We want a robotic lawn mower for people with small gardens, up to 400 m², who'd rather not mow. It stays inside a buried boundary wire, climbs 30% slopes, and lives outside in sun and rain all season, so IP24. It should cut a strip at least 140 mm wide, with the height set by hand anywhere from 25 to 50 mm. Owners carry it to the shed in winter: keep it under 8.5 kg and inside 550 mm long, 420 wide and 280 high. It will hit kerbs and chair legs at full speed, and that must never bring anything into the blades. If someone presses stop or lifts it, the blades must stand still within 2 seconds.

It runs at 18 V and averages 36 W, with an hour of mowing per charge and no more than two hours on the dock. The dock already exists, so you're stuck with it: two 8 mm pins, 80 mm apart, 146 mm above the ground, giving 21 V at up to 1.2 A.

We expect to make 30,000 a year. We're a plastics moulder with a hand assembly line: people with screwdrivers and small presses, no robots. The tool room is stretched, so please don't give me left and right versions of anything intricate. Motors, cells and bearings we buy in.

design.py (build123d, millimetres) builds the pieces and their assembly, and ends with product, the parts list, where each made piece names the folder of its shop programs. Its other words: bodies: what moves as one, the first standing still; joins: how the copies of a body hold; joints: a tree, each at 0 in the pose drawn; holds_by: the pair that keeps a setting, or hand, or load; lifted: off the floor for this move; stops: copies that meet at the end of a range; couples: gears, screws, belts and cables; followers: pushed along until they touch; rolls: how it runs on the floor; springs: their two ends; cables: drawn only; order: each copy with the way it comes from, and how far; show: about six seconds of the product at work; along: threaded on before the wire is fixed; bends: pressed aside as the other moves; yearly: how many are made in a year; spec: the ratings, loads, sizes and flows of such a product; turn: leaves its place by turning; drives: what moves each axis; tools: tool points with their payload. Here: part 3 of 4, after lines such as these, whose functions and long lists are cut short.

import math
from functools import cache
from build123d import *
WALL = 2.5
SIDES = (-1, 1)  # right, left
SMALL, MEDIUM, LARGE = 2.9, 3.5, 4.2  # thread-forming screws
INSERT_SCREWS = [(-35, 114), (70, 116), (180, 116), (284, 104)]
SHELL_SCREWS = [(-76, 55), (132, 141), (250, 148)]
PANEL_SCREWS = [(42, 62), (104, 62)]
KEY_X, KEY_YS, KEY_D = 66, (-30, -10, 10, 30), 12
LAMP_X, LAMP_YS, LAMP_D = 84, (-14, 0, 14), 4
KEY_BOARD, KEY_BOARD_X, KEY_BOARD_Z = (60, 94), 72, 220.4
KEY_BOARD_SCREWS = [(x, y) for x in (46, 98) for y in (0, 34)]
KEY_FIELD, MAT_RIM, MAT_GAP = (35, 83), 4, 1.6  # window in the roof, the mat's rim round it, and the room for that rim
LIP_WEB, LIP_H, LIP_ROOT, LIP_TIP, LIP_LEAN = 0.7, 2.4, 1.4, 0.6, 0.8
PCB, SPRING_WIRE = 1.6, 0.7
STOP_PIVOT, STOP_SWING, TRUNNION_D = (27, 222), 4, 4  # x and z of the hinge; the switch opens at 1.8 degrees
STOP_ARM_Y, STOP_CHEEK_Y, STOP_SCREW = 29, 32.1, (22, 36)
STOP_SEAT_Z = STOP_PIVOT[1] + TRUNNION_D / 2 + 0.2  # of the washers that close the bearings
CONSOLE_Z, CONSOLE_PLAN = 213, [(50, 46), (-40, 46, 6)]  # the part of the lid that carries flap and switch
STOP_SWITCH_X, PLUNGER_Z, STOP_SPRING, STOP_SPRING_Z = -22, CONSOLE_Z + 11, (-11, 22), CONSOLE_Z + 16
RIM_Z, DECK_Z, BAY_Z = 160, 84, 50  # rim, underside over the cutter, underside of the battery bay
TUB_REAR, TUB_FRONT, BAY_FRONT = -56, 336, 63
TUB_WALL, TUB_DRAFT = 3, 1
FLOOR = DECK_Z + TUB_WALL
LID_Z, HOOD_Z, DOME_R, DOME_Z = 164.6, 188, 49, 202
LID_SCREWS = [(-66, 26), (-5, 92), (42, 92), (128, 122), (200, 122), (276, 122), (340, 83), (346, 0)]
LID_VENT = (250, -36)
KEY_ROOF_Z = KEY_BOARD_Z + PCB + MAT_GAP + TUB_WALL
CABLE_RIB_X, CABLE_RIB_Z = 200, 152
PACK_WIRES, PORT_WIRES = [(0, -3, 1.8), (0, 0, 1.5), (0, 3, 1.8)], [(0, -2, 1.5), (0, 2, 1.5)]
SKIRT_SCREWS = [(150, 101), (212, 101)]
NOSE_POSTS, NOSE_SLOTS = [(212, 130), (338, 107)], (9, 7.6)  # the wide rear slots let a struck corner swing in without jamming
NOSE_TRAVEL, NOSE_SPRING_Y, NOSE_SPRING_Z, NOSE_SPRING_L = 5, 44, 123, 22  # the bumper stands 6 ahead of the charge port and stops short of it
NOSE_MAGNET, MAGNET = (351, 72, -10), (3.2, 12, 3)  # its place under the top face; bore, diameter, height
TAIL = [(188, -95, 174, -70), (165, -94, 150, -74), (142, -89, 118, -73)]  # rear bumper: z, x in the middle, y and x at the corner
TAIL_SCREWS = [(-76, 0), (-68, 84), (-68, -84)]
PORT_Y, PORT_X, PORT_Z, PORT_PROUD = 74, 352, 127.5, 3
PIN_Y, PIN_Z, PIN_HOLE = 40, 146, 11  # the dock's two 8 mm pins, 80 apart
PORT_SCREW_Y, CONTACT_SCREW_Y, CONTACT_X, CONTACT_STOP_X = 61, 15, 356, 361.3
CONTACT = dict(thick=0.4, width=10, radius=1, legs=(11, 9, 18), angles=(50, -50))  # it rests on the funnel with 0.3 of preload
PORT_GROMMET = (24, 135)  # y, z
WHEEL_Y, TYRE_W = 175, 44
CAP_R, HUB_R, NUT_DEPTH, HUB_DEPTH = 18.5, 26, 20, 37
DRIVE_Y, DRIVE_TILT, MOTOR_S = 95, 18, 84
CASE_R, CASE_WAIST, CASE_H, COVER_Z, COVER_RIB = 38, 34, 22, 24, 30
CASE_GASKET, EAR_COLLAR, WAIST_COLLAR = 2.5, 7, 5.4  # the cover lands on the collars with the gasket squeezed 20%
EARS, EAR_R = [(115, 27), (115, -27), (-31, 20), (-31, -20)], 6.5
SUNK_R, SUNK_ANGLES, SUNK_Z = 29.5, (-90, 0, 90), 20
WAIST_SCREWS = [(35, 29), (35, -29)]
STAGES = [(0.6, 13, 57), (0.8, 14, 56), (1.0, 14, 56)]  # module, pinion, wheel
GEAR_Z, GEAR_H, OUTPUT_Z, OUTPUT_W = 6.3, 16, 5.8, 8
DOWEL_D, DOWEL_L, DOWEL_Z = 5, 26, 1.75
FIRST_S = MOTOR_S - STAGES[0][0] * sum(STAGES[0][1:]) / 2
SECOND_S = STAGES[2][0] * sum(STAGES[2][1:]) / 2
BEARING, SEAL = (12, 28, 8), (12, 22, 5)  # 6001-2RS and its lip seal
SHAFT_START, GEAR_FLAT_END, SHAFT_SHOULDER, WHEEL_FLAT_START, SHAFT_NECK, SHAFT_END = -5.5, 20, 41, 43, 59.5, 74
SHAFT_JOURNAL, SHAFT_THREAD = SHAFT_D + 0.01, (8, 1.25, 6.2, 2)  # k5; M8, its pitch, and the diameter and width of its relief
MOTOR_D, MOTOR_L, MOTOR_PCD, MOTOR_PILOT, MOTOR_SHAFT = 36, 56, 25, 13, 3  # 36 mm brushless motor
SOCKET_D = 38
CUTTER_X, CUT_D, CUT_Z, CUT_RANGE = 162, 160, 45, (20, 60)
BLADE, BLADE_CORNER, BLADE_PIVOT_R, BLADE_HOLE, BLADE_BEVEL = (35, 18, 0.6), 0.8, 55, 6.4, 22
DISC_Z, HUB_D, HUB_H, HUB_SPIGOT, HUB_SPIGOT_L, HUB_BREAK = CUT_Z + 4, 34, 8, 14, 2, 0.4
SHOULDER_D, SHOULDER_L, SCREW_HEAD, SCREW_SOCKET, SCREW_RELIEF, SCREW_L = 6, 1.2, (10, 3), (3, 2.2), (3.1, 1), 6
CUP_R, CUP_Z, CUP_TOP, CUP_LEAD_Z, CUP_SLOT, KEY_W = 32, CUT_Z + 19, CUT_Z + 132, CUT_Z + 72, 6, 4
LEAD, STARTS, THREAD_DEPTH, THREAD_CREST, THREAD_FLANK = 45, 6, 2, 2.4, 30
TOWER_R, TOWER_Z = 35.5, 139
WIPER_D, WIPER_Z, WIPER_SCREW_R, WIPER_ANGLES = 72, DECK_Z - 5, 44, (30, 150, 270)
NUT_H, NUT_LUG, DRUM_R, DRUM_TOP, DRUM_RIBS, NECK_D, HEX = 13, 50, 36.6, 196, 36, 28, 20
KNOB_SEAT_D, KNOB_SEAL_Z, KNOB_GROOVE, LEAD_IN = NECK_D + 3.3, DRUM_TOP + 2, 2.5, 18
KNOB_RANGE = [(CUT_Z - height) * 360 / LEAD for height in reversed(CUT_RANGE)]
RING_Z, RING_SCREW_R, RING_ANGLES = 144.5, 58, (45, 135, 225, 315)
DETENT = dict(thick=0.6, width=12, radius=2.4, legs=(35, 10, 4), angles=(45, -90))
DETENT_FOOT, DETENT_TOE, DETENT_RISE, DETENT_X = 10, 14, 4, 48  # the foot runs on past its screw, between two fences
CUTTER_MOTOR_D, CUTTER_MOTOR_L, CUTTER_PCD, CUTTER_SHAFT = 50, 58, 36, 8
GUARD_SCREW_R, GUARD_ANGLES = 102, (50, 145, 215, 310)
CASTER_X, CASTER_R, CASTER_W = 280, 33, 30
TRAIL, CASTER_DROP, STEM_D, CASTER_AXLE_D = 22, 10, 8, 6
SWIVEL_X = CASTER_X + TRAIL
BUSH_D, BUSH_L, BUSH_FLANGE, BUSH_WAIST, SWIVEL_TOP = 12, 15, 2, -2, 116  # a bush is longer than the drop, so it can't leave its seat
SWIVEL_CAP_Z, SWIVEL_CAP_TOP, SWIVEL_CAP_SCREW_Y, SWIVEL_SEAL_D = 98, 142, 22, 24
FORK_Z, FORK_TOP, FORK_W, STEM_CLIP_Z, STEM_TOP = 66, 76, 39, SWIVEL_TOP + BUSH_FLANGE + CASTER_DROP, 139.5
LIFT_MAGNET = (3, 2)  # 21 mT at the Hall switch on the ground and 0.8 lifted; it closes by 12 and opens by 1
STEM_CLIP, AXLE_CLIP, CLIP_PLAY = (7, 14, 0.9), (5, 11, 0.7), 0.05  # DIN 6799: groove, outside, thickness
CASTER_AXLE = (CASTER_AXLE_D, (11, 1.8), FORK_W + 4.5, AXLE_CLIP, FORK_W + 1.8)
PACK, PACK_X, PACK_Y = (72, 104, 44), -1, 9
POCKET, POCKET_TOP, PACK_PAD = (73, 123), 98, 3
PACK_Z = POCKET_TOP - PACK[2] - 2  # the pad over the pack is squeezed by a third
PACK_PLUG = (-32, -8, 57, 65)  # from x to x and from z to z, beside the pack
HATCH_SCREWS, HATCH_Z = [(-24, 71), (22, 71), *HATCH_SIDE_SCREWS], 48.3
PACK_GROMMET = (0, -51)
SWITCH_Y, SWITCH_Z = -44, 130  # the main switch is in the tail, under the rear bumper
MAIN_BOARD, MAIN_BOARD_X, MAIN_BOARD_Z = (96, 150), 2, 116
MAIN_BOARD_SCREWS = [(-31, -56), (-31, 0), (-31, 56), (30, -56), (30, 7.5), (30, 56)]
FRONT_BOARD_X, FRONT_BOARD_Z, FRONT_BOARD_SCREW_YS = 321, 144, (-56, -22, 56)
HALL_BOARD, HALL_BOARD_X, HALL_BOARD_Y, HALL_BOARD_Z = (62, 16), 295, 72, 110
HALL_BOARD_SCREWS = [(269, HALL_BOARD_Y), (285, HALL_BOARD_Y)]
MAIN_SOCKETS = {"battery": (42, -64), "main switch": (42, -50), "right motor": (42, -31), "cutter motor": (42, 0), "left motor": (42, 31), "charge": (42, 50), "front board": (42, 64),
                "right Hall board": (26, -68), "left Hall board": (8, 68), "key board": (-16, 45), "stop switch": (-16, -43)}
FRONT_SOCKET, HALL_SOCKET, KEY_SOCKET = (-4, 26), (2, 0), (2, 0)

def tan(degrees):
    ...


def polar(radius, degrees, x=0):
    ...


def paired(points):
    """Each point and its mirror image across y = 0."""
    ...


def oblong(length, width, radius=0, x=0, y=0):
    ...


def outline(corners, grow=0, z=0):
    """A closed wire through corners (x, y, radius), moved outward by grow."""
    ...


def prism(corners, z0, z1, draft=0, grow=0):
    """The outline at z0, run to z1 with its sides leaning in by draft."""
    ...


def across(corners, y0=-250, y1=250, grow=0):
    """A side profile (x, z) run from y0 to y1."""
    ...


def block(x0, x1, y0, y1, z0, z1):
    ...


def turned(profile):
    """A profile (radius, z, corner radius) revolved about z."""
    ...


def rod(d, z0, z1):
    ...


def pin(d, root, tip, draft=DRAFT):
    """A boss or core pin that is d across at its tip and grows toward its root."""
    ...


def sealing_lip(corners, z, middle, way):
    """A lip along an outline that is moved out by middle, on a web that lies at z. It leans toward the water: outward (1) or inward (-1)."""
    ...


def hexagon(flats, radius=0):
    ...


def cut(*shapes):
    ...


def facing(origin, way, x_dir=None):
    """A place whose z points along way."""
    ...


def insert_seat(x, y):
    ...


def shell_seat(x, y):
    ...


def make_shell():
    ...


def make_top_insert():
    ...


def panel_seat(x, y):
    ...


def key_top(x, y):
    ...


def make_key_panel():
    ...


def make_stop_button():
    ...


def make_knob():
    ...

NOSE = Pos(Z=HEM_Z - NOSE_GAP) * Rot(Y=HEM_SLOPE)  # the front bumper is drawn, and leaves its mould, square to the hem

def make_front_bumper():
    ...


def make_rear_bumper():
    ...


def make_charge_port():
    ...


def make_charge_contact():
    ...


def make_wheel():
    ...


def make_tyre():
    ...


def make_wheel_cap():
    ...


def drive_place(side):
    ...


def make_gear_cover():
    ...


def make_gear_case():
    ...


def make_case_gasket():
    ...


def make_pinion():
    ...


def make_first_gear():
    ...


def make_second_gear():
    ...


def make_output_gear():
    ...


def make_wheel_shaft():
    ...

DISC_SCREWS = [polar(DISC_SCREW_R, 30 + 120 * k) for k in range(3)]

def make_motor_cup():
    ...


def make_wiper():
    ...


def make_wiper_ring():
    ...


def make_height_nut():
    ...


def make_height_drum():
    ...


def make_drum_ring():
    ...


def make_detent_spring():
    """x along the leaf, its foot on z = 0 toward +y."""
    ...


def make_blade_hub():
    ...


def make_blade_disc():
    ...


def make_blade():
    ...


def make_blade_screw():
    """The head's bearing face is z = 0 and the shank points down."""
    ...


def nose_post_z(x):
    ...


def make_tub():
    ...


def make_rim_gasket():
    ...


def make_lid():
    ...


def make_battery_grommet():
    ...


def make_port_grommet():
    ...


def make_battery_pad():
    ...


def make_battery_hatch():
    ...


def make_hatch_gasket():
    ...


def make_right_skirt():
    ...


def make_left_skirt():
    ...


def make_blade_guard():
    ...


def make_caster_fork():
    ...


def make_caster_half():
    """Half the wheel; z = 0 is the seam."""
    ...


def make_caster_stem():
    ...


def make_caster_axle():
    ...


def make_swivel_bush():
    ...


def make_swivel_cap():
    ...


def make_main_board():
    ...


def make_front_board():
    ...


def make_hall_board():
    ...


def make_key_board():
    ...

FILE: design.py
def make_key_mat():
    """One unbroken skin that closes the window in the lid; its field is flush with the roof, so that rain runs off. The lip is drawn free."""
    base, field, web = KEY_BOARD_Z + PCB, oblong(*KEY_FIELD, 4, KEY_BOARD_X), KEY_ROOF_Z + 3.6
    with BuildPart() as mat:
        add([prism(field, base, base + LIP_WEB, grow=MAT_RIM), prism(field, base + LIP_WEB, KEY_ROOF_Z, 1, grow=-0.1)])
        add(sealing_lip(field, base, MAT_RIM - 1.2, -1))
        for y in KEY_YS:
            top, r = key_top(KEY_X, y) + 0.8, KEY_D / 2
            with Locations((KEY_X, y)):
                add(turned([(0, base + 1), (r + 3.5, base + 1), (r + 3.5, KEY_ROOF_Z), (r + 0.6, web), (r, web), (r - 0.1, top, 1), (0, top)]))
                cut(turned([(0, base - 1), (r + 2.8, base - 1), (r + 2.7, KEY_ROOF_Z), (r - 0.1, web - 0.2), (3, web - 0.2), (2.5, base + 5.3), (0, base + 5.3)]))  # leaves a web that folds
        cut(block(KEY_X - 1, KEY_X + 1, KEY_YS[0], KEY_YS[-1], base - 1, base + 0.6))  # air way between the keys
        for y in LAMP_YS:
            with Locations((LAMP_X, y)):
                add(pin(LAMP_D - 0.2, KEY_ROOF_Z - 1, key_top(LAMP_X, y)))
                cut(pin(5, base - 1, base + 1.6, 3))
    return mat.part



def revolved(profile):
    with BuildPart() as part:
        with BuildSketch(Plane.XZ):
            add(Face(outline(profile)))
        revolve(axis=Axis.Z)
    return part.part


def ring(bore, outside, height, z=0):
    return revolved([(bore / 2, z), (outside / 2, z), (outside / 2, z + height), (bore / 2, z + height)])


def make_bumper_spring():
    return ring(8 - 2 * SPRING_WIRE, 8, NOSE_SPRING_L)


def make_stop_spring():
    return ring(9.5 - 2 * SPRING_WIRE, 9.5, STOP_SPRING_Z - CONSOLE_Z)


def pan_screw(d, length, head, high, tip):
    with BuildPart() as screw:
        add(turned([(0, high), (head * 0.33, high), (head / 2, high * 0.55), (head / 2, 0), (d / 2, 0), (d / 2, tip[1] - length), (tip[0] / 2, -length), (0, -length)]))
        with PolarLocations(0, 2, angular_range=180):
            cut(across([(-head * 0.3, high + 0.1), (0, high * 0.25), (head * 0.3, high + 0.1)], -d * 0.1, d * 0.1))
    return screw.part


@cache
def tapping_screw(d, length):
    return pan_screw(d, length, 1.9 * d, 0.83 * d, (0.2 * d, 0.8 * d))


def button_screw(length):
    """ISO 7380 M4."""
    with BuildPart() as screw:
        add(turned([(0, 2.2), (1.6, 2.2), (3.45, 0.9), (3.8, 0.3), (3.8, 0), (2, 0), (2, 0.5 - length), (1.55, -length), (0, -length)]))
        cut(prism(hexagon(2.5), 0.9, 3))
    return screw.part


def set_screw(length):
    """ISO 4026 M4."""
    with BuildPart() as screw:
        add(turned([(0, 0), (2, 0), (2, 0.5 - length), (1.55, -length), (0, -length)]))
        cut(prism(hexagon(2), -2.5, 1))
    return screw.part


def hexagon_nut(d, flats, high, collar=0):
    with BuildPart() as nut:
        add(prism(hexagon(flats), 0, high))
        if collar:
            add(turned([(0, high), (6.1, high), (5.2, high + collar), (0, high + collar)]))
        cut(rod(d, -1, high + collar + 1))
    return nut.part


def e_clip(groove, outside, thick):
    """DIN 6799, open toward +x."""
    with BuildPart() as clip:
        add(ring(groove, outside, thick))
        cut(prism([(0, groove * 0.43), (0, -groove * 0.43), (outside, -groove * 0.43), (outside, groove * 0.43)], -1, 2))
    return clip.part


def o_ring(bore, cord):
    with BuildPart() as seal:
        Torus((bore + cord) / 2, cord / 2)
    return seal.part


def make_shaft_seal():
    bore, outside, width = (v / k for v, k in zip(SEAL, (2, 2, 1)))
    return revolved([(outside, 0), (outside, width), (bore + 1, width), (bore, width - 1.5), (bore, width - 2), (bore + 1, width - 3.5), (bore + 2, width - 1.5), (outside - 1.5, width - 1.5), (outside - 1.5, 0)])


def make_vent():
    """Its thread points down from the face that seals on the lid."""
    with BuildPart() as vent:
        add([prism(hexagon(16), 0, 3), turned([(0, 3), (7.9, 3), (7.9, 6.5, 1.5), (0, 6.5)]), rod(12, -10, 0)])
    return vent.part


def make_rocker_switch():
    with BuildPart() as switch:
        add([block(-10.5, 10.5, -7.5, 7.5, 0, 2), block(-9.5, 9.5, -6.35, 6.35, -11, 0), across([(-8.3, 2), (8.3, 2), (8.3, 5.1), (-8.3, 3)], -5, 5)])
        with Locations((-3.5, 0), (3.5, 0)):
            add(block(-0.4, 0.4, -2.4, 2.4, -17.1, -11))
        with PolarLocations(0, 2):  # the catches on its ends
            add(across([(9.4, -TUB_WALL - 0.05), (10.1, -TUB_WALL - 0.05), (9.4, -8)], -3, 3))
    return switch.part


def make_stop_switch():
    with BuildPart() as switch:
        add(turned([(3.6, 2), (8, 2), (8, 0), (6, 0), (6, -15), (0, -15), (0, -7), (3.6, -7)]))
        with Locations((0, -2.5), (0, 2.5)):
            add(block(-1.4, 1.4, -0.3, 0.3, -19, -15))
    return switch.part


def motor_case(d, length, pilot_d, shaft, holes, tap):
    """Its front face is z = 0, and its shaft points up."""
    with BuildPart() as case:
        add(turned([(0, 2), (pilot_d / 2, 2), (pilot_d / 2, 0), (d / 2, 0, 1), (d / 2, -length, 1.5), (0, -length)]))
        cut(rod(shaft + 0.1, 4 - length, 3), rod(d * 0.45 + 0.6, 11 - length, -9))
        with Locations(holes):
            cut(rod(tap, -7, 1))
    return case.part


def motor_rotor(d, length, shaft, out, flat, flat_from, flat_to):
    with BuildPart() as rotor:
        add([rod(shaft, 4.2 - length, out), rod(d * 0.45, 11.2 - length, -9.2)])
        cut(block(flat, shaft, -shaft, shaft, flat_from, flat_to))
    return rotor.part


def make_battery():
    with BuildPart() as pack:
        add(prism(oblong(PACK[0], PACK[1], 5), 0, PACK[2]))
        chamfer(pack.edges().filter_by(Plane.XY), 1.5)
    return pack.part


# ---------------------------------------------------------------- places

FLIP = Rot(X=180)
CUTTER, SWIVEL = Pos(CUTTER_X, 0), Pos(SWIVEL_X, 0)
DRIVES = [drive_place(side) for side in SIDES]
WHEELS = [drive * Pos(Z=WHEEL_Y - DRIVE_Y) * Rot(Z=-DRIVE_TILT) for drive in DRIVES]
BLADES = [CUTTER * Rot(Z=120 * k) * Pos(BLADE_PIVOT_R, 0, CUT_Z) for k in range(3)]
CUTTER_MOTOR = CUTTER * Pos(Z=CUP_Z + 3) * Rot(Z=90) * FLIP
MOTOR_HOLES = [(0, side * MOTOR_PCD / 2) for side in SIDES]
CUTTER_HOLES = [polar(CUTTER_PCD / 2, 45 + 90 * k) for k in range(4)]
BEARING_ZS = (WALL - BEARING[2], COVER_Z)
CASE_SCREWS = [*((*polar(SUNK_R, angle, MOTOR_S), SUNK_Z) for angle in SUNK_ANGLES), *((x, y, COVER_Z + WALL) for x, y in WAIST_SCREWS)]
AXLE_HEAD = facing((CASTER_X, -FORK_W / 2 - 0.85, CASTER_R), (0, 1, 0), (0, 0, -1))
NOSE_MAGNETS = [NOSE * Pos(x, y, NOSE_MAGNET[2]) * FLIP for x, y in paired([NOSE_MAGNET[:2]])]
MAIN_SWITCH = facing((TUB_REAR + (RIM_Z - SWITCH_Z) * tan(TUB_DRAFT), SWITCH_Y, SWITCH_Z), (-1, 0, -tan(TUB_DRAFT)), (0, 1, 0))

if __name__ == "__main__":
    case, cover, case_gasket, shaft, seal = make_gear_case(), make_gear_cover(), make_case_gasket(), make_wheel_shaft(), make_shaft_seal()
    pinion, first_gear, second_gear, output_gear = make_pinion(), make_first_gear(), make_second_gear(), make_output_gear()
    wheel, tyre, wheel_cap, caster_half, bush = make_wheel(), make_tyre(), make_wheel_cap(), make_caster_half(), make_swivel_bush()
    blade, blade_screw, contact, hall_board, screw_seal = make_blade(), make_blade_screw(), make_charge_contact(), make_hall_board(), o_ring(3, 1)
    stator = motor_case(MOTOR_D, MOTOR_L, MOTOR_PILOT, MOTOR_SHAFT, MOTOR_HOLES, 3)
    rotor = motor_rotor(MOTOR_D, MOTOR_L, MOTOR_SHAFT, GEAR_Z + 5.7, 1, GEAR_Z - 0.8, GEAR_Z + 6)
    inner_ring, outer_ring = ring(BEARING[0], 17.1, BEARING[2]), ring(17.6, BEARING[1], BEARING[2])
    dowel = revolved([(0, 0), (2, 0), (DOWEL_D / 2, 0.5), (DOWEL_D / 2, DOWEL_L - 0.5), (2, DOWEL_L), (0, DOWEL_L)])
    small, long_small, large = tapping_screw(SMALL, 9.5), tapping_screw(SMALL, 13), tapping_screw(LARGE, 38)
    short_medium, medium = tapping_screw(MEDIUM, 9.5), tapping_screw(MEDIUM, 13)

    motor_screw, m4, magnet, wheel_nut = pan_screw(3, 8, 5.6, 2.4, (2.3, 0.4)), button_screw(8), ring(*MAGNET), hexagon_nut(8, 13, 6.8, 2.4)
    bumper_spring, stop_spring = make_bumper_spring(), make_stop_spring()
    assembly = Compound(children=[
        make_tub(),  # Tub-1
        make_rim_gasket(),  # Rim gasket-1
        make_lid(),  # Lid-1
        *[Pos(x, y, RIM_Z + WALL) * medium for x, y in paired(LID_SCREWS)],  # Lid screw
        Pos(*PACK_GROMMET, POCKET_TOP) * make_battery_grommet(),  # Battery grommet-1
        facing((TUB_FRONT - TUB_WALL - (RIM_Z - PORT_GROMMET[1]) * tan(TUB_DRAFT), *PORT_GROMMET), (1, 0, 0), (0, 1, 0)) * make_port_grommet(),  # Port grommet-1
        Pos(*LID_VENT, LID_Z + TUB_WALL) * make_vent(),  # Vent-1
        Pos(*LID_VENT, LID_Z) * FLIP * hexagon_nut(12, 18, 6),  # Vent nut-1
        make_right_skirt(),  # Right skirt-1
        make_left_skirt(),  # Left skirt-1
        *[Pos(x, y, DECK_Z - WALL) * FLIP * short_medium for x, y in paired(SKIRT_SCREWS)],  # Skirt screw
        CUTTER * make_blade_guard(),  # Blade guard-1
        *[Pos(*polar(GUARD_SCREW_R, angle, CUTTER_X), DECK_Z - WALL) * FLIP * short_medium for angle in GUARD_ANGLES],  # Guard screw

        make_shell(),  # Shell-1
        *[Pos(x, y, shell_seat(x, y) - WALL) * FLIP * medium for x, y in paired(SHELL_SCREWS)],  # Shell screw
        make_top_insert(),  # Top insert-1
        *[Pos(x, y, insert_seat(x, y) - WALL) * FLIP * small for x, y in paired(INSERT_SCREWS)],  # Insert screw
        make_key_panel(),  # Key panel-1
        *[Pos(x, y, panel_seat(x, y) - WALL) * FLIP * small for x, y in paired(PANEL_SCREWS)],  # Panel screw
        make_key_mat(),  # Key mat-1
        Pos(KEY_BOARD_X, 0, KEY_BOARD_Z) * make_key_board(),  # Key board-1
        *[Pos(x, y, KEY_BOARD_Z) * FLIP * small for x, y in paired(KEY_BOARD_SCREWS)],  # Key board screw
        make_stop_button(),  # Stop button-1
        *[Pos(x, y, CONSOLE_Z) * stop_spring for x, y in paired([STOP_SPRING])],  # Stop spring
        *[Pos(x, y, STOP_SEAT_Z) * ring(3.2, 9, 0.8) for x, y in paired([STOP_SCREW])],  # Stop washer
        *[Pos(x, y, STOP_SEAT_Z + 0.8) * small for x, y in paired([STOP_SCREW])],  # Stop screw
        Pos(STOP_SWITCH_X, 0, CONSOLE_Z - 0.4) * o_ring(12, 1),  # Switch seal-1
        Pos(STOP_SWITCH_X, 0, CONSOLE_Z) * make_stop_switch(),  # Stop switch-1
        Pos(STOP_SWITCH_X, 0, PLUNGER_Z) * turned([(0, -14), (3.5, -14), (3.5, -1), (1.5, 0), (0, 0)]),  # Stop switch plunger-1
        Pos(STOP_SWITCH_X, 0, CONSOLE_Z - TUB_WALL) * FLIP * hexagon_nut(12, 18, 6),  # Switch nut-1

        NOSE * make_front_bumper(),  # Front bumper-1
        *[place * magnet for place in NOSE_MAGNETS],  # Bumper magnet
        *[place * Pos(Z=MAGNET[2]) * small for place in NOSE_MAGNETS],  # Magnet screw
        *[facing((TUB_FRONT, side * NOSE_SPRING_Y, NOSE_SPRING_Z), (1, 0, 0)) * bumper_spring for side in SIDES],  # Bumper spring
        *[Pos(x, y, nose_post_z(x)) * FLIP * ring(4.3, 14, 1) for x, y in paired(NOSE_POSTS)],  # Bumper washer
        *[Pos(x, y, nose_post_z(x) - 1) * FLIP * medium for x, y in paired(NOSE_POSTS)],  # Bumper screw
        make_rear_bumper(),  # Rear bumper-1
        *[Pos(x, y, TAIL[-1][0]) * FLIP * medium for x, y in TAIL_SCREWS],  # Rear bumper screw
        make_charge_port(),  # Charge port-1
        *[facing((PORT_X + WALL, side * PORT_SCREW_Y, PIN_Z), (1, 0, 0)) * medium for side in SIDES],  # Port screw
        *[facing((CONTACT_X - CONTACT["thick"], side * (CONTACT_SCREW_Y - CONTACT["width"] / 2), PIN_Z), (1, 0, 0), (0, side, 0)) * contact for side in SIDES],  # Charge contact
        *[facing((CONTACT_X - CONTACT["thick"], side * CONTACT_SCREW_Y, PIN_Z), (-1, 0, 0)) * small for side in SIDES],  # Contact screw

        *[drive * case for drive in DRIVES],  # Gear case
        *[drive * Pos(Z=(CASE_H + COVER_Z - CASE_GASKET) / 2) * case_gasket for drive in DRIVES],  # Case gasket
        *[drive * Pos(*polar(SUNK_R, angle, MOTOR_S), SUNK_Z - WALL - 0.4) * screw_seal for drive in DRIVES for angle in SUNK_ANGLES],  # Screw seal
        *[drive * cover for drive in DRIVES],  # Gear cover
        *[drive * Pos(*place) * long_small for drive in DRIVES for place in CASE_SCREWS],  # Case screw
        *[drive * Pos(x, y, COVER_Z + WALL) * large for drive in DRIVES for x, y in EARS],  # Drive screw
        *[drive * Pos(MOTOR_S, 0, -0.8) * o_ring(SOCKET_D + 1, 2) for drive in DRIVES],  # Socket seal
        *[drive * Pos(MOTOR_S, 0) * stator for drive in DRIVES],  # Drive motor
        *[drive * Pos(MOTOR_S, 0) * rotor for drive in DRIVES],  # Drive rotor
        *[drive * Pos(MOTOR_S + x, y, WALL) * motor_screw for drive in DRIVES for x, y in MOTOR_HOLES],  # Motor screw
        *[drive * Pos(MOTOR_S, 0) * pinion for drive in DRIVES],  # Pinion
        *[drive * Pos(FIRST_S, 0) * first_gear for drive in DRIVES],  # First gear
        *[drive * Pos(SECOND_S, 0) * second_gear for drive in DRIVES],  # Second gear
        *[drive * Pos(s, 0, DOWEL_Z) * dowel for drive in DRIVES for s in (FIRST_S, SECOND_S)],  # Gear axle
        *[drive * output_gear for drive in DRIVES],  # Output gear
        *[drive * shaft for drive in DRIVES],  # Wheel shaft
        *[drive * Pos(Z=z) * inner_ring for drive in DRIVES for z in BEARING_ZS],  # Bearing inner ring
        *[drive * Pos(Z=z) * outer_ring for drive in DRIVES for z in BEARING_ZS],  # Bearing outer ring
        *[drive * Pos(Z=COVER_Z + BEARING[2] + 1) * seal for drive in DRIVES],  # Shaft seal
        *[drive * Pos(Z=SHAFT_SHOULDER) * ring(10.5, 20, 2) for drive in DRIVES],  # Hub washer
        *[place * wheel for place in WHEELS],  # Wheel
        *[place * tyre for place in WHEELS],  # Tyre
        *[place * Pos(Z=-NUT_DEPTH) * ring(8.4, 16, 1.6) for place in WHEELS],  # Wheel washer
        *[place * Pos(Z=1.6 - NUT_DEPTH) * wheel_nut for place in WHEELS],  # Wheel nut
        *[place * wheel_cap for place in WHEELS],  # Wheel cap

        CUTTER * make_wiper(),  # Wiper-1
        CUTTER * make_wiper_ring(),  # Wiper ring-1
        *[Pos(*polar(WIPER_SCREW_R, angle, CUTTER_X), WIPER_Z - WALL) * FLIP * small for angle in WIPER_ANGLES],  # Wiper screw
        CUTTER * make_motor_cup(),  # Motor cup-1
        CUTTER * Pos(Z=CUP_Z + 2.4) * o_ring(44, 1.5),  # Motor seal-1
        CUTTER_MOTOR * motor_case(CUTTER_MOTOR_D, CUTTER_MOTOR_L, 22, CUTTER_SHAFT, CUTTER_HOLES, 4),  # Cutter motor-1
        CUTTER_MOTOR * motor_rotor(CUTTER_MOTOR_D, CUTTER_MOTOR_L, CUTTER_SHAFT, CUP_Z - DISC_Z + WALL, 3.5, 9, 14),  # Cutter rotor-1
        *[CUTTER * Pos(x, y, CUP_Z) * FLIP * m4 for x, y in CUTTER_HOLES],  # Cutter motor screw
        CUTTER * make_blade_hub(),  # Blade hub-1
        CUTTER * facing((0, 15.5, DISC_Z + WALL + HUB_H / 2), (0, 1, 0)) * set_screw(12),  # Hub set screw-1
        CUTTER * make_blade_disc(),  # Blade disc-1
        *[CUTTER * Pos(x, y, DISC_Z) * FLIP * m4 for x, y in DISC_SCREWS],  # Disc screw
        *[place * Pos(Z=SHOULDER_L) * FLIP * ring(4, 5, 6, -6) for place in BLADES],  # Blade insert
        *[place * blade for place in BLADES],  # Blade
        *[place * FLIP * blade_screw for place in BLADES],  # Blade screw
        CUTTER * make_height_nut(),  # Height nut-1
        CUTTER * make_height_drum(),  # Height drum-1
        CUTTER * make_drum_ring(),  # Drum ring-1
        CUTTER * Pos(DETENT_X, polar(RING_SCREW_R, RING_ANGLES[-1])[1] - DETENT_FOOT / 2, RING_Z + WALL) * Rot(Z=90) * make_detent_spring(),  # Detent spring-1
        *[Pos(*polar(RING_SCREW_R, angle, CUTTER_X), RING_Z + WALL + DETENT["thick"] * (angle == RING_ANGLES[-1])) * medium for angle in RING_ANGLES],  # Ring screw
        CUTTER * Pos(Z=KNOB_SEAL_Z + KNOB_GROOVE / 2) * o_ring(NECK_D, 2),  # Knob seal-1
        CUTTER * make_knob(),  # Knob-1

        *[SWIVEL * place * bush for place in (Pos(Z=DECK_Z) * FLIP, Pos(Z=SWIVEL_TOP))],  # Swivel bush
        SWIVEL * make_caster_fork(),  # Caster fork-1
        SWIVEL * Pos(Z=FORK_Z) * make_caster_stem(),  # Caster stem-1
        SWIVEL * Pos(Z=STEM_CLIP_Z) * e_clip(*STEM_CLIP),  # Stem clip-1
        SWIVEL * Pos(Z=STEM_TOP - LIFT_MAGNET[1]) * rod(LIFT_MAGNET[0], 0, LIFT_MAGNET[1]),  # Lift magnet-1
        *[facing((CASTER_X, 0, CASTER_R), (0, side, 0), (1, 0, 0)) * caster_half for side in SIDES],  # Caster half
        AXLE_HEAD * make_caster_axle(),  # Caster axle-1
        AXLE_HEAD * Pos(Z=CASTER_AXLE[-1]) * e_clip(*AXLE_CLIP),  # Axle clip-1
        SWIVEL * Pos(Z=FLOOR + 0.8) * o_ring(SWIVEL_SEAL_D, 2),  # Cap seal-1
        SWIVEL * make_swivel_cap(),  # Swivel cap-1
        *[Pos(SWIVEL_X, side * SWIVEL_CAP_SCREW_Y, SWIVEL_CAP_Z + WALL) * small for side in SIDES],  # Cap screw

        Pos(PACK_X, PACK_Y, PACK_Z) * make_battery(),  # Battery-1
        Pos(0, PACK_Y - PACK[1] / 2) * block(*PACK_PLUG[:2], -15, 0, *PACK_PLUG[2:]),  # Battery plug-1
        Pos(PACK_X, PACK_Y, PACK_Z + PACK[2]) * make_battery_pad(),  # Battery pad-1
        make_battery_hatch(),  # Battery hatch-1
        Pos(Z=HATCH_Z - 0.4) * make_hatch_gasket(),  # Hatch gasket-1
        *[Pos(x, y, HATCH_Z - WALL) * FLIP * medium for x, y in paired(HATCH_SCREWS)],  # Hatch screw
        MAIN_SWITCH * make_rocker_switch(),  # Main switch-1
        Pos(MAIN_BOARD_X, 0, MAIN_BOARD_Z) * make_main_board(),  # Main board-1
        Pos(FRONT_BOARD_X, 0, FRONT_BOARD_Z) * make_front_board(),  # Front board-1
        *[Pos(HALL_BOARD_X, side * HALL_BOARD_Y, HALL_BOARD_Z) * hall_board for side in SIDES],  # Hall board
        *[Pos(x, y, MAIN_BOARD_Z + PCB) * small for x, y in MAIN_BOARD_SCREWS],  # Board screw
        *[Pos(FRONT_BOARD_X, y, FRONT_BOARD_Z + PCB) * small for y in FRONT_BOARD_SCREW_YS],  # Board screw
        *[Pos(x, y, HALL_BOARD_Z + PCB) * small for x, y in paired(HALL_BOARD_SCREWS)],  # Board screw
    ])


# ---------------------------------------------------------------- product

BLACK, GRAPHITE, STAINLESS = "#38383a plastic", "#464646 plastic", "stainless steel"
UP, DOWN, AHEAD, BEHIND, LEFT, RIGHT = [0, 0, 1], [0, 0, -1], [1, 0, 0], [-1, 0, 0], [0, 1, 0], [0, -1, 0]
HANDS = [(1, "right", -1), (2, "left", 1)]  # copy, name, side


def made(name, material, finish, **more):
    return name, {"folder": name.lower().replace(" ", "_"), "material": material, "finish": finish, **more}


def bought(names, what, **more):
    return [(name, {"bought": what, **more}) for name in names.split(", ")]


def tapped(d, pitch, start, end, male=False):
    return {"male": male, "d": d, "pitch": pitch, "from": list(start), "to": list(end)}


def copies(name, count, first=1):
    return [f"{name}-{k}" for k in range(first, first + count)]


def share(name, count, k):
    """The copies of a piece that belong to drive k, which has count of them."""
    return copies(name, count, count * (k - 1) + 1)


def put(what, way=None, travel=40, **more):
    return {"put": what if isinstance(what, list) else [what], **({"from": way, "travel": travel} if way else {}), **more}


def group(name, *steps):
    return {"group": name, "steps": list(steps)}


def point(place, x=0, y=0, z=0):
    return [round(v, 3) for v in (place * Pos(x, y, z)).position]


def hinge(name, moves, at, axis, on="frame", **more):
    return {"name": name, "type": "hinge", "on": on, "moves": moves, "at": at, "axis": axis, **more}


def drive_steps(k, hand, side):
    out, back = [0, side, 0], [0, -side, 0]
    bearings = [[inner, outer] for inner, outer in zip(share("Bearing inner ring", 2, k), share("Bearing outer ring", 2, k))]
    return [group(f"{hand} drive",
                  put(f"Gear case-{k}"), put([f"Drive motor-{k}", f"Drive rotor-{k}"], back), put(share("Motor screw", 2, k), out),
                  put(f"Pinion-{k}", out), put(share("Gear axle", 2, k), out),
                  put(f"First gear-{k}", out),
                  # Both bearings are pressed on by their inner rings. The second gear reaches in under the outer one, so it is lowered in mesh with the shaft.
                  group(f"{hand} shaft", put(f"Wheel shaft-{k}"), put(f"Output gear-{k}", back), put(bearings[0], back), put(bearings[1], out, 60),
                        put(f"Second gear-{k}", point(Rot(Y=-DRIVE_TILT), 1))),
                  put(f"@{hand} shaft", out), put(f"Case gasket-{k}", out, 60), put(share("Screw seal", len(SUNK_ANGLES), k), out),
                  group(f"{hand} cover", put(f"Gear cover-{k}"), put(f"Shaft seal-{k}", back)), put(f"@{hand} cover", out, 70),
                  put(share("Case screw", len(CASE_SCREWS), k), out)),
            put(f"Socket seal-{k}", out, 80), put(f"@{hand} drive", out, 130), put(share("Drive screw", len(EARS), k), out, 70)]


def wheel_steps(k, hand, side):
    out = [0, side, 0]
    # The self-locking nut is drawn up to 3 N m only: two flats drive the wheel.
    return [put(f"Hub washer-{k}", out, 50), group(f"{hand} tyre", put(f"Wheel-{k}"), put(f"Tyre-{k}", out, 50)), put(f"@{hand} tyre", out, 60),
            put(f"Wheel washer-{k}", out), put(f"Wheel nut-{k}", out), put(f"Wheel cap-{k}", out)]


def cable(d, colour, *points):
    """Points are x, y, z, then the way the cable runs there and the body that carries it; without a way it heads from the last point to the next."""
    through = []
    for k, (x, y, z, *more) in enumerate(points):
        way = Vector(more[0]) if more else Vector(points[k + 1][:3]) - Vector(points[k - 1][:3])
        through.append([more[1] if len(more) > 1 else "frame", [x, y, z], [round(v, 3) for v in way.normalized()]])
    return {"d": d, "finish": f"{colour} plastic", "through": through}


def plug(name, high, dx=0, dy=0):
    """The last two points of a lead that comes down into a socket of the main board."""
    x, y, z = MAIN_BOARD_X + MAIN_SOCKETS[name][0] + dx, MAIN_SOCKETS[name][1] + dy, MAIN_BOARD_Z + PCB + high
    return (x, y, z + 8, DOWN), (x, y, z, DOWN)


def round_the_edge(name, dy):
    """A wire that rises past the main board's front edge and turns down into a power socket."""
    x, y = MAIN_BOARD_X + MAIN_SOCKETS[name][0], MAIN_SOCKETS[name][1] + dy
    return (x + 13, y, MAIN_BOARD_Z + 1, UP), (x + 13, y, MAIN_BOARD_Z + PCB + VH + 8, UP), (x + 6.5, y, MAIN_BOARD_Z + PCB + VH + 14.5, BEHIND), *plug(name, VH, dy=dy)


def harness():
    (px, py), (gy, gz), (mx, _, mz) = PACK_GROMMET, PORT_GROMMET, point(DRIVES[0], MOTOR_S)
    lane = CABLE_RIB_Z + 1
    for k, (_, dy, d), colour in zip((-1, 0, 1), PACK_WIRES, ("red", "white", "black")):  # battery: plus, thermistor, minus
        y, z = py + dy, sum(PACK_PLUG[2:]) / 2
        fold = [(26, y, z, AHEAD), (32, y, z + 6, UP), (26, y, z + 12, BEHIND), (-26, y, z + 12, BEHIND), (-32, y, z + 18, UP), (-26, y, z + 24, AHEAD), (px - 6, y, z + 24, AHEAD)]
        yield cable(d, colour, (PACK_PLUG[1], y, z, AHEAD), *fold, (px, y, z + 30, UP), (px, y, 104, UP), (px + 7, y, 111, AHEAD), (28, -65 + 2.2 * k, 111, AHEAD),
                    (50, MAIN_SOCKETS["battery"][1] + VH_PITCH * k, 110, AHEAD), *round_the_edge("battery", VH_PITCH * k))  # 155 lie folded beside the pack: it is plugged in outside
    for side, (_, dz, d) in zip(SIDES, PORT_WIRES):
        y = MAIN_SOCKETS["main switch"][1] + side * VH_PITCH / 2
        yield cable(1.8, "red", (*point(MAIN_SWITCH, side * 3.5, 0, -17.1), AHEAD), (-18, y, 142.6, AHEAD), (37, y, 142.6, AHEAD), *plug("main switch", VH, dy=side * VH_PITCH / 2))
        yield cable(4, "black", (mx, side * (DRIVE_Y - MOTOR_L), mz + 6, [0, -side, 0]), (mx, side * 25, mz + 20, UP), (62, side * 28, 152, BEHIND),
                    *plug("left motor" if side > 0 else "right motor", XH))
        y, z, turn = side * CONTACT_SCREW_Y, gz + dz, side * 9 - 55  # 160 lie in a loop behind the port: it is wired in the hand
        loop = [(348.4, y, PIN_Z - 4.8, DOWN), (349, y - 9, z, RIGHT), (353, y - 25, z, RIGHT), (353, turn, z, RIGHT), (348, turn - 5, z, BEHIND), (343, turn, z, LEFT), (343, gy - 5, z, LEFT)]
        yield cable(d, "red" if side < 0 else "black", (CONTACT_X - 2.8, y, PIN_Z, BEHIND), *loop, (TUB_FRONT + 2, gy, z, BEHIND), (315, gy, z, BEHIND),
                    (255, 44 + side, 142), (CABLE_RIB_X, 62 + side, lane, BEHIND), (110, 62 + side, 156, BEHIND), (60, 50 + side * 2, 152, BEHIND), *plug("charge", VH, dy=side * VH_PITCH / 2))
        for k in range(-1, 2):  # the cores of a flat cable
            x, y, z = HALL_BOARD_X + HALL_SOCKET[0], side * HALL_BOARD_Y + PH_PITCH * k, HALL_BOARD_Z + PCB + PH
            yield cable(1, "grey", (x, y, z, UP), (x - 10, y, z + 14), (CABLE_RIB_X, side * 75 + k, lane, BEHIND), (110, side * 75 + k, 156, BEHIND), (50, side * 72 + k, 153),
                        *plug("left Hall board" if side > 0 else "right Hall board", PH, dy=PH_PITCH * k))
        # The stop wires and the key cable hang in loops under the lid, which lifts 150 before they are taut
        x, y, z = STOP_SWITCH_X, side * 2.5, 178 + side
        yield cable(1.5, "yellow", (x, y, CONSOLE_Z - 19, DOWN), (x, y + 15, z, LEFT), (x, 58, z, LEFT), (x + 9, 67, z, AHEAD), (x + 18, 58, z, RIGHT), (x + 16, -28, z - 8, RIGHT),
                    *plug("stop switch", XH, dx=side * 1.25))
    yield cable(4, "black", (CUTTER_X, CUTTER_MOTOR_D / 2, CUP_LEAD_Z, LEFT, "cutter"), (CUTTER_X, 46, CUP_LEAD_Z, LEFT, "cutter"), (108, 54, 143, [-1, -2, 0]), (94, 22, 149),
                (62, 0, 151, BEHIND), *plug("cutter motor", XH))
    for k in range(-2, 3):
        x, y, z = FRONT_BOARD_X + FRONT_SOCKET[0], FRONT_SOCKET[1] + PH_PITCH * k, FRONT_BOARD_Z + PCB + PH
        yield cable(1, "white", (x, y, z, UP), (x - 8, y, 160, BEHIND), (CABLE_RIB_X, 69 + k, lane + 3, BEHIND), (110, 69 + k, 160, BEHIND), (60, 64 + k, 152),
                    *plug("front board", PH, dy=PH_PITCH * k))
    x = KEY_BOARD_X + KEY_SOCKET[0]
    yield cable(3.5, "grey", (x, KEY_SOCKET[1], KEY_BOARD_Z - PH, DOWN), (x, -38, 176, RIGHT), (x - 20, -58, 174, BEHIND), (x - 40, -38, 172, LEFT), (x - 40, 25, 168, LEFT),
                (10, MAIN_SOCKETS["key board"][1], 160, BEHIND), *plug("key board", PH))


PH, XH, VH, PH_PITCH, VH_PITCH = 6, 7, 10, 2, 3.96  # heights and pitches of the JST sockets
GEAR_RATIO = math.prod(wheel_teeth / pinion_teeth for _, pinion_teeth, wheel_teeth in STAGES)  # 70.2
DRIVE_MOTOR = "brushless motor 36 x 56, 18 V 12 W, 3500 rpm, 0.03 N m, with Hall sensors, lead and plug"
CUTTER_MOTOR_NAME = "brushless motor 50 x 58, 18 V 37 W, 3500 rpm, 0.1 N m, with Hall sensors, lead and plug"
BATTERY = "lithium-ion battery pack 5S1P 18 V (20 V max) 2 Ah with protection board, thermistor and a latching 3-pole plug and socket"
WHEEL_BEARING = "sealed ball bearing 6001-2RS"
STOP_SWITCH = "sealed push switch M12, IP67 to the panel, normally closed, opens at 1.5 of its 4 mm, 36 V 2 A"
LIFT_RANGE = [height - CUT_Z for height in CUT_RANGE]

product = {
    "name": "Robotic lawn mower",
    "yearly": 30000,
    "pieces": dict([
        made("Tub", "PP-GF30", GRAPHITE), made("Lid", "PP-GF30", BLACK), made("Rim gasket", "silicone", "white rubber"),
        made("Right skirt", "PP", "#4c4b49 plastic"), made("Left skirt", "PP", "#4c4b49 plastic"), made("Blade guard", "PP-GF30", GRAPHITE),
        made("Shell", "ASA", "#d3de3c plastic"), made("Top insert", "ASA", "#d6d7dc plastic"), made("Key panel", "PC-ABS", "#414141 plastic"),
        made("Key mat", "silicone", "clear"), made("Stop button", "ASA", "#d8383c plastic"), made("Knob", "ASA", "#2c2c2c plastic"),
        made("Front bumper", "PP", BLACK), made("Rear bumper", "PP", BLACK), made("Charge port", "ASA", BLACK),  # the bumpers' PP is an impact copolymer
        made("Charge contact", "phosphor bronze", "nickel", flexible=True),
        made("Stop spring", "stainless steel 304", STAINLESS), made("Bumper spring", "stainless steel 304", STAINLESS),
        made("Gear case", "PA6-GF30", BLACK), made("Gear cover", "PA6-GF30", "#403e40 plastic"), made("Case gasket", "silicone", "black rubber"),
        made("Pinion", "alloy steel 42CrMo4", "steel"), made("First gear", "acetal (POM)", "white plastic"), made("Second gear", "PA6", "#e6dfc8 plastic"),
        made("Output gear", "acetal (POM)", "white plastic"),
        made("Wheel shaft", "stainless steel 303", STAINLESS, threads=[tapped(*SHAFT_THREAD[:2], (0, 0, SHAFT_END), (0, 0, SHAFT_NECK + SHAFT_THREAD[3]), True)]),
        made("Wheel", "PP-GF30", "#404040 plastic"), made("Tyre", "rubber EPDM", "#4d494a rubber"), made("Wheel cap", "ASA", "#404040 plastic"),
        made("Motor cup", "PA6-GF30", BLACK), made("Height nut", "acetal (POM)", "white plastic"), made("Height drum", "PP-GF30", BLACK),
        made("Drum ring", "PA6-GF30", BLACK), made("Detent spring", "stainless spring steel 301", STAINLESS, flexible=True),
        made("Blade hub", "aluminium 6061-T6", "aluminium",
             threads=[*(tapped(4, 0.7, (x, y, DISC_Z + WALL), (x, y, DISC_Z + WALL + HUB_H)) for x, y in DISC_SCREWS),
                      tapped(4, 0.7, (0, HUB_D / 2, DISC_Z + WALL + HUB_H / 2), (0, CUTTER_SHAFT / 2, DISC_Z + WALL + HUB_H / 2))]),
        made("Blade disc", "PA6-GF30", BLACK), made("Blade", "stainless steel 420", STAINLESS),
        made("Blade screw", "stainless steel 304", STAINLESS, threads=[tapped(4, 0.7, (0, 0, -SHOULDER_L - SCREW_RELIEF[1]), (0, 0, -SHOULDER_L - SCREW_L), True)]),
        made("Caster fork", "PA6-GF30", GRAPHITE), made("Caster half", "PA6", GRAPHITE), made("Caster stem", "stainless steel 304", STAINLESS),
        made("Caster axle", "stainless steel 304", "blackened steel"), made("Swivel bush", "acetal (POM)", "white plastic"),
        made("Swivel cap", "PP-GF30", BLACK),
        made("Battery hatch", "PP-GF30", GRAPHITE), made("Hatch gasket", "foam", "black foam"), made("Battery pad", "foam", "black foam"),
        *(made(name, "rubber EPDM", "black rubber") for name in ("Battery grommet", "Port grommet", "Wiper")), made("Wiper ring", "PP-GF30", BLACK),
        made("Main board", "FR4", "green"), made("Front board", "FR4", "green"), made("Hall board", "FR4", "green"), made("Key board", "FR4", "green"),
        *bought("Drive motor", DRIVE_MOTOR, material="steel", finish="zinc steel", grams=215, threads=[tapped(3, 0.5, (x, y, 0), (x, y, -7)) for x, y in MOTOR_HOLES]),
        *bought("Drive rotor", DRIVE_MOTOR, material="steel", finish="steel", grams=55),
        *bought("Cutter motor", CUTTER_MOTOR_NAME, material="steel", finish="zinc steel", grams=400, threads=[tapped(4, 0.7, (x, y, 0), (x, y, -7)) for x, y in CUTTER_HOLES]),
        *bought("Cutter rotor", CUTTER_MOTOR_NAME, material="steel", finish="steel", grams=130),
        *bought("Battery", BATTERY, finish="black plastic", material="ABS", grams=375), *bought("Battery plug", BATTERY, finish="white plastic", material="PA6", grams=5),
        *bought("Stop switch", STOP_SWITCH, finish="black plastic", material="PA6", grams=5, threads=[tapped(12, 0.75, (0, 0, 0), (0, 0, -12), True)]),
        *bought("Stop switch plunger", STOP_SWITCH, finish="black plastic", material="PA6", grams=1),
        *bought("Main switch", "sealed snap-in rocker switch 21 x 15, IP65 to the panel, 24 V 10 A", finish="black plastic", material="PA6", grams=5),
        *bought("Bearing inner ring", WHEEL_BEARING, material="bearing steel 100Cr6", finish="steel", grams=7),
        *bought("Bearing outer ring", WHEEL_BEARING, material="bearing steel 100Cr6", finish="steel", grams=15),
        *bought("Gear axle", f"ISO2338 {DOWEL_D}x{DOWEL_L}"),
        *bought("Shaft seal", "radial shaft seal 12 x 22 x 5 NBR", finish="black rubber", material="rubber NBR", grams=3),
        *bought("Vent", "screw-in membrane vent M12 x 1.5 with its seal, IP67, open to air and sound", finish="black plastic", material="PA6", grams=3,
                threads=[tapped(12, 1.5, (0, 0, 0), (0, 0, -10), True)]),
        *bought("Vent nut", "ISO4035 M12x1.5"),
        *bought("Socket seal", f"ORING {SOCKET_D + 1}x2"), *bought("Knob seal", f"ORING {NECK_D}x2"), *bought("Cap seal", f"ORING {SWIVEL_SEAL_D}x2"),
        *bought("Screw seal", "ORING 3x1"), *bought("Motor seal", "ORING 44x1.5"), *bought("Switch seal", "ORING 12x1"),
        *bought("Lift magnet", f"MAGNET {LIFT_MAGNET[0]}x{LIFT_MAGNET[1]}"),
        *bought("Bumper magnet", "neodymium ring magnet 12 x 3.2 x 3, nickel plated", finish="nickel", material="steel", grams=2.4),
        *bought("Skirt screw, Guard screw", "TAPPING 3.5x9.5"),
        *bought("Lid screw, Shell screw, Bumper screw, Rear bumper screw, Port screw, Ring screw, Hatch screw", "TAPPING 3.5x13"),
        *bought("Insert screw, Panel screw, Key board screw, Stop screw, Contact screw, Cap screw, Board screw, Wiper screw, Magnet screw", "TAPPING 2.9x9.5"),
        *bought("Case screw", "TAPPING 2.9x13", finish="blackened steel"), *bought("Drive screw", "TAPPING 4.2x38", finish="blackened steel"),
        *bought("Motor screw", "ISO7045 M3x8"), *bought("Cutter motor screw, Disc screw", "ISO7380 M4x8"), *bought("Hub set screw", "ISO4026 M4x12"),
        *bought("Blade insert", "INSERT M4x6"), *bought("Wheel nut", "ISO7040 M8"), *bought("Switch nut", "ISO4035 M12x0.75"),
        *bought("Wheel washer", "ISO7089 M8"), *bought("Hub washer", "ISO7089 M10"),
        *bought("Stop washer", "large washer ISO 7093 3.2 x 9 x 0.8", finish=STAINLESS, material="stainless steel 304", grams=0.4),
        *bought("Bumper washer", "penny washer 4.3 x 14 x 1", finish=STAINLESS, material="stainless steel 304", grams=1.1),
        *bought("Stem clip", "DIN6799 7"), *bought("Axle clip", "DIN6799 5"),
    ]),
    "bodies": {
        "frame": ["Tub-1"],
        **{name: members for k, hand, _ in HANDS for name, members in (
            (f"{hand} wheel", [*(f"{piece}-{k}" for piece in ("Wheel", "Tyre", "Wheel cap", "Wheel shaft", "Output gear", "Hub washer", "Wheel washer", "Wheel nut")),
                               *share("Bearing inner ring", 2, k)]),
            (f"{hand} second gear", [f"Second gear-{k}"]), (f"{hand} first gear", [f"First gear-{k}"]), (f"{hand} rotor", [f"Drive rotor-{k}", f"Pinion-{k}"]))},
        "knob": ["Height drum-1", "Height nut-1", "Knob-1"],
        "cutter": ["Motor cup-1", "Motor seal-1", "Cutter motor-1", *copies("Cutter motor screw", 4)],
        "disc": ["Cutter rotor-1", "Blade hub-1", "Hub set screw-1", "Blade disc-1", *copies("Disc screw", 3), *copies("Blade insert", 3), *copies("Blade screw", 3)],
        **{f"blade {k}": [f"Blade-{k}"] for k in (1, 2, 3)},
        "caster": ["Caster fork-1", "Caster stem-1", "Stem clip-1", "Lift magnet-1", "Caster axle-1", "Axle clip-1"],
        "caster wheel": copies("Caster half", 2),
        "bumper": ["Front bumper-1", *copies("Bumper magnet", 2), *copies("Magnet screw", 2)],
        "stop button": ["Stop button-1"],
        "plunger": ["Stop switch plunger-1"],
    },
    "joins": [
        *(join for k, _, _ in HANDS for join in (
            [f"Pinion-{k}", f"Drive rotor-{k}", "glue"],  # its flat carries the torque
            [f"Output gear-{k}", f"Wheel shaft-{k}", "press"],  # a light fit: a flat drives it, and it is shut in between a bearing and the flat's shoulder
            [f"Tyre-{k}", f"Wheel-{k}", "press"],  # stretched onto the rim and its six keys
            [f"Wheel cap-{k}", f"Wheel-{k}", "snap"], [f"Shaft seal-{k}", f"Gear cover-{k}", "press"],
            *([name, f"Wheel shaft-{k}", "press"] for name in share("Bearing inner ring", 2, k)),
            *([name, f"Gear case-{k}", "press"] for name in share("Gear axle", 2, k)))),
        *([name, "Blade disc-1", "press"] for name in copies("Blade insert", 3)),  # knurled, and pressed in hot
        ["Wiper-1", "Tub-1", "press"], ["Main switch-1", "Tub-1", "snap"],
        # Light fits that only centre: lugs and a hexagon drive nut, drum and knob, and a flange, head or clip shuts each piece in
        ["Height drum-1", "Height nut-1", "press"], ["Knob-1", "Height drum-1", "press"], ["Caster stem-1", "Caster fork-1", "press"],
        *([name, "Tub-1", "press"] for name in copies("Swivel bush", 2)),
        ["Lift magnet-1", "Caster stem-1", "glue"], ["Battery pad-1", "Battery-1", "glue"],
        ["Caster half-1", "Caster half-2", "weld"],  # ultrasonic
        # The glue on these screws is a thread-locker, and a key or driver undoes them
        *([name, insert, "glue"] for name, insert in zip(copies("Blade screw", 3), copies("Blade insert", 3))),
        *([name, "Blade hub-1", "glue"] for name in ("Hub set screw-1", *copies("Disc screw", 3))),
        *([name, "Cutter motor-1", "glue"] for name in copies("Cutter motor screw", 4)),
        *([name, f"Drive motor-{k}", "glue"] for k, _, _ in HANDS for name in share("Motor screw", 2, k)),
    ],

    "joints": [
        *(hinge(f"{hand} {part}", f"{hand} {part}", point(DRIVES[k - 1], s, 0, GEAR_Z + 4), [0, 1, 0])
          for k, hand, _ in HANDS for part, s in (("wheel", 0), ("second gear", SECOND_S), ("first gear", FIRST_S), ("rotor", MOTOR_S))),
        hinge("height knob", "knob", [CUTTER_X, 0, TOWER_Z], UP, range=KNOB_RANGE, holds_by=["Detent spring-1", "Height drum-1"]),
        {"name": "cutter lift", "type": "slide", "on": "frame", "moves": "cutter", "at": [CUTTER_X, 0, DECK_Z], "axis": UP, "range": LIFT_RANGE},
        hinge("disc", "disc", [CUTTER_X, 0, CUP_Z + 3], UP, on="cutter"),
        *(hinge(f"blade {k}", f"blade {k}", point(place), UP, on="disc") for k, place in enumerate(BLADES, 1)),
        # The caster swivels without end; the ground holds it up, and it drops by its own weight when the mower is lifted
        {"name": "caster", "type": "turn-slide", "on": "frame", "moves": "caster", "at": [SWIVEL_X, 0, SWIVEL_TOP], "axis": UP,
         "range": {"slide": [-CASTER_DROP, 0], "turn": [-180, 180]}, "lifted": True, "holds_by": "load"},
        hinge("caster wheel", "caster wheel", [CASTER_X, 0, CASTER_R], [0, 1, 0], on="caster"),
        # Struck on a corner, the bumper also swings about a degree in its slots
        {"name": "bumper", "type": "slide", "on": "frame", "moves": "bumper", "at": [TUB_FRONT, 0, NOSE_SPRING_Z], "axis": BEHIND, "range": [0, NOSE_TRAVEL]},
        hinge("stop button", "stop button", [STOP_PIVOT[0], 0, STOP_PIVOT[1]], RIGHT, range=[0, STOP_SWING]),
        {"name": "plunger", "type": "slide", "on": "frame", "moves": "plunger", "at": [STOP_SWITCH_X, 0, CONSOLE_Z], "axis": DOWN, "range": [0, 4]},
    ],
    "stops": [
        *({"joint": "height knob", "at": end, "between": ["Height nut-1", "Drum ring-1"]} for end in KNOB_RANGE),
        {"joint": "cutter lift", "at": LIFT_RANGE[0], "between": ["Motor cup-1", "Tub-1"]},
        {"joint": "cutter lift", "at": LIFT_RANGE[1], "between": ["Motor cup-1", "Height nut-1"]},
        {"joint": "caster.slide", "at": 0, "between": ["Caster fork-1", "Swivel bush-1"]},
        {"joint": "caster.slide", "at": -CASTER_DROP, "between": ["Stem clip-1", "Swivel bush-2"]},
        *({"joint": "bumper", "at": end, "between": ["Front bumper-1", "Tub-1"]} for end in (0, NOSE_TRAVEL)),
        {"joint": "stop button", "at": 0, "between": ["Stop button-1", "Top insert-1"]},
        {"joint": "stop button", "at": STOP_SWING, "between": ["Stop button-1", "Lid-1"]},
    ],
    "couples": [
        *({"follows": f"{hand} {small_gear}", "drive": f"{hand} {big_gear}", "ratio": -STAGES[stage][2] / STAGES[stage][1], "between": [f"{a}-{k}", f"{b}-{k}"]}
          for k, hand, _ in HANDS for stage, small_gear, big_gear, a, b in (
              (2, "second gear", "wheel", "Second gear", "Output gear"), (1, "first gear", "second gear", "First gear", "Second gear"), (0, "rotor", "first gear", "Pinion", "First gear"))),
        {"follows": "cutter lift", "drive": "height knob", "ratio": -LEAD / 360, "starts": STARTS, "between": ["Motor cup-1", "Height nut-1"]},
    ],
    "followers": [{"joint": "plunger", "between": ["Stop switch plunger-1", "Stop button-1"], "toward": -1}],
    "bends": [["Detent spring-1", "Height drum-1"]],
    "springs": [
        *({"copy": f"Bumper spring-{k}", "from": ["frame", [TUB_FRONT, side * NOSE_SPRING_Y, NOSE_SPRING_Z]], "to": ["bumper", [TUB_FRONT + NOSE_SPRING_L, side * NOSE_SPRING_Y, NOSE_SPRING_Z]]}
          for k, _, side in HANDS),
        *({"copy": f"Stop spring-{k}", "from": ["frame", [x, y, CONSOLE_Z]], "to": ["stop button", [x, y, STOP_SPRING_Z]]} for k, (x, y) in enumerate(paired([STOP_SPRING]), 1)),
    ],
    "rolls": {"along": AHEAD, "wheels": [["right wheel", "Tyre-1"], ["left wheel", "Tyre-2"], ["caster wheel", *copies("Caster half", 2)]]},
    # Each wheel: 0.03 N m rated and 0.06 peak at the motor, through three spur stages at 90% each.
    "drives": [
        *({"joint": f"{hand} wheel", "by": [f"Drive motor-{k}", f"Drive rotor-{k}"], "rated": round(0.03 * GEAR_RATIO * 0.9 ** 3, 1), "peak": round(0.06 * GEAR_RATIO * 0.9 ** 3, 1),
           "speed": round(3500 * 6 / GEAR_RATIO)} for k, hand, _ in HANDS),
        {"joint": "disc", "by": ["Cutter motor-1", "Cutter rotor-1"], "rated": 0.1, "peak": 0.14, "speed": 3500 * 6},
    ],
    "tools": [{"on": "Blade disc-1", "at": [CUTTER_X, 0, CUT_Z], "payload_kg": 0}],
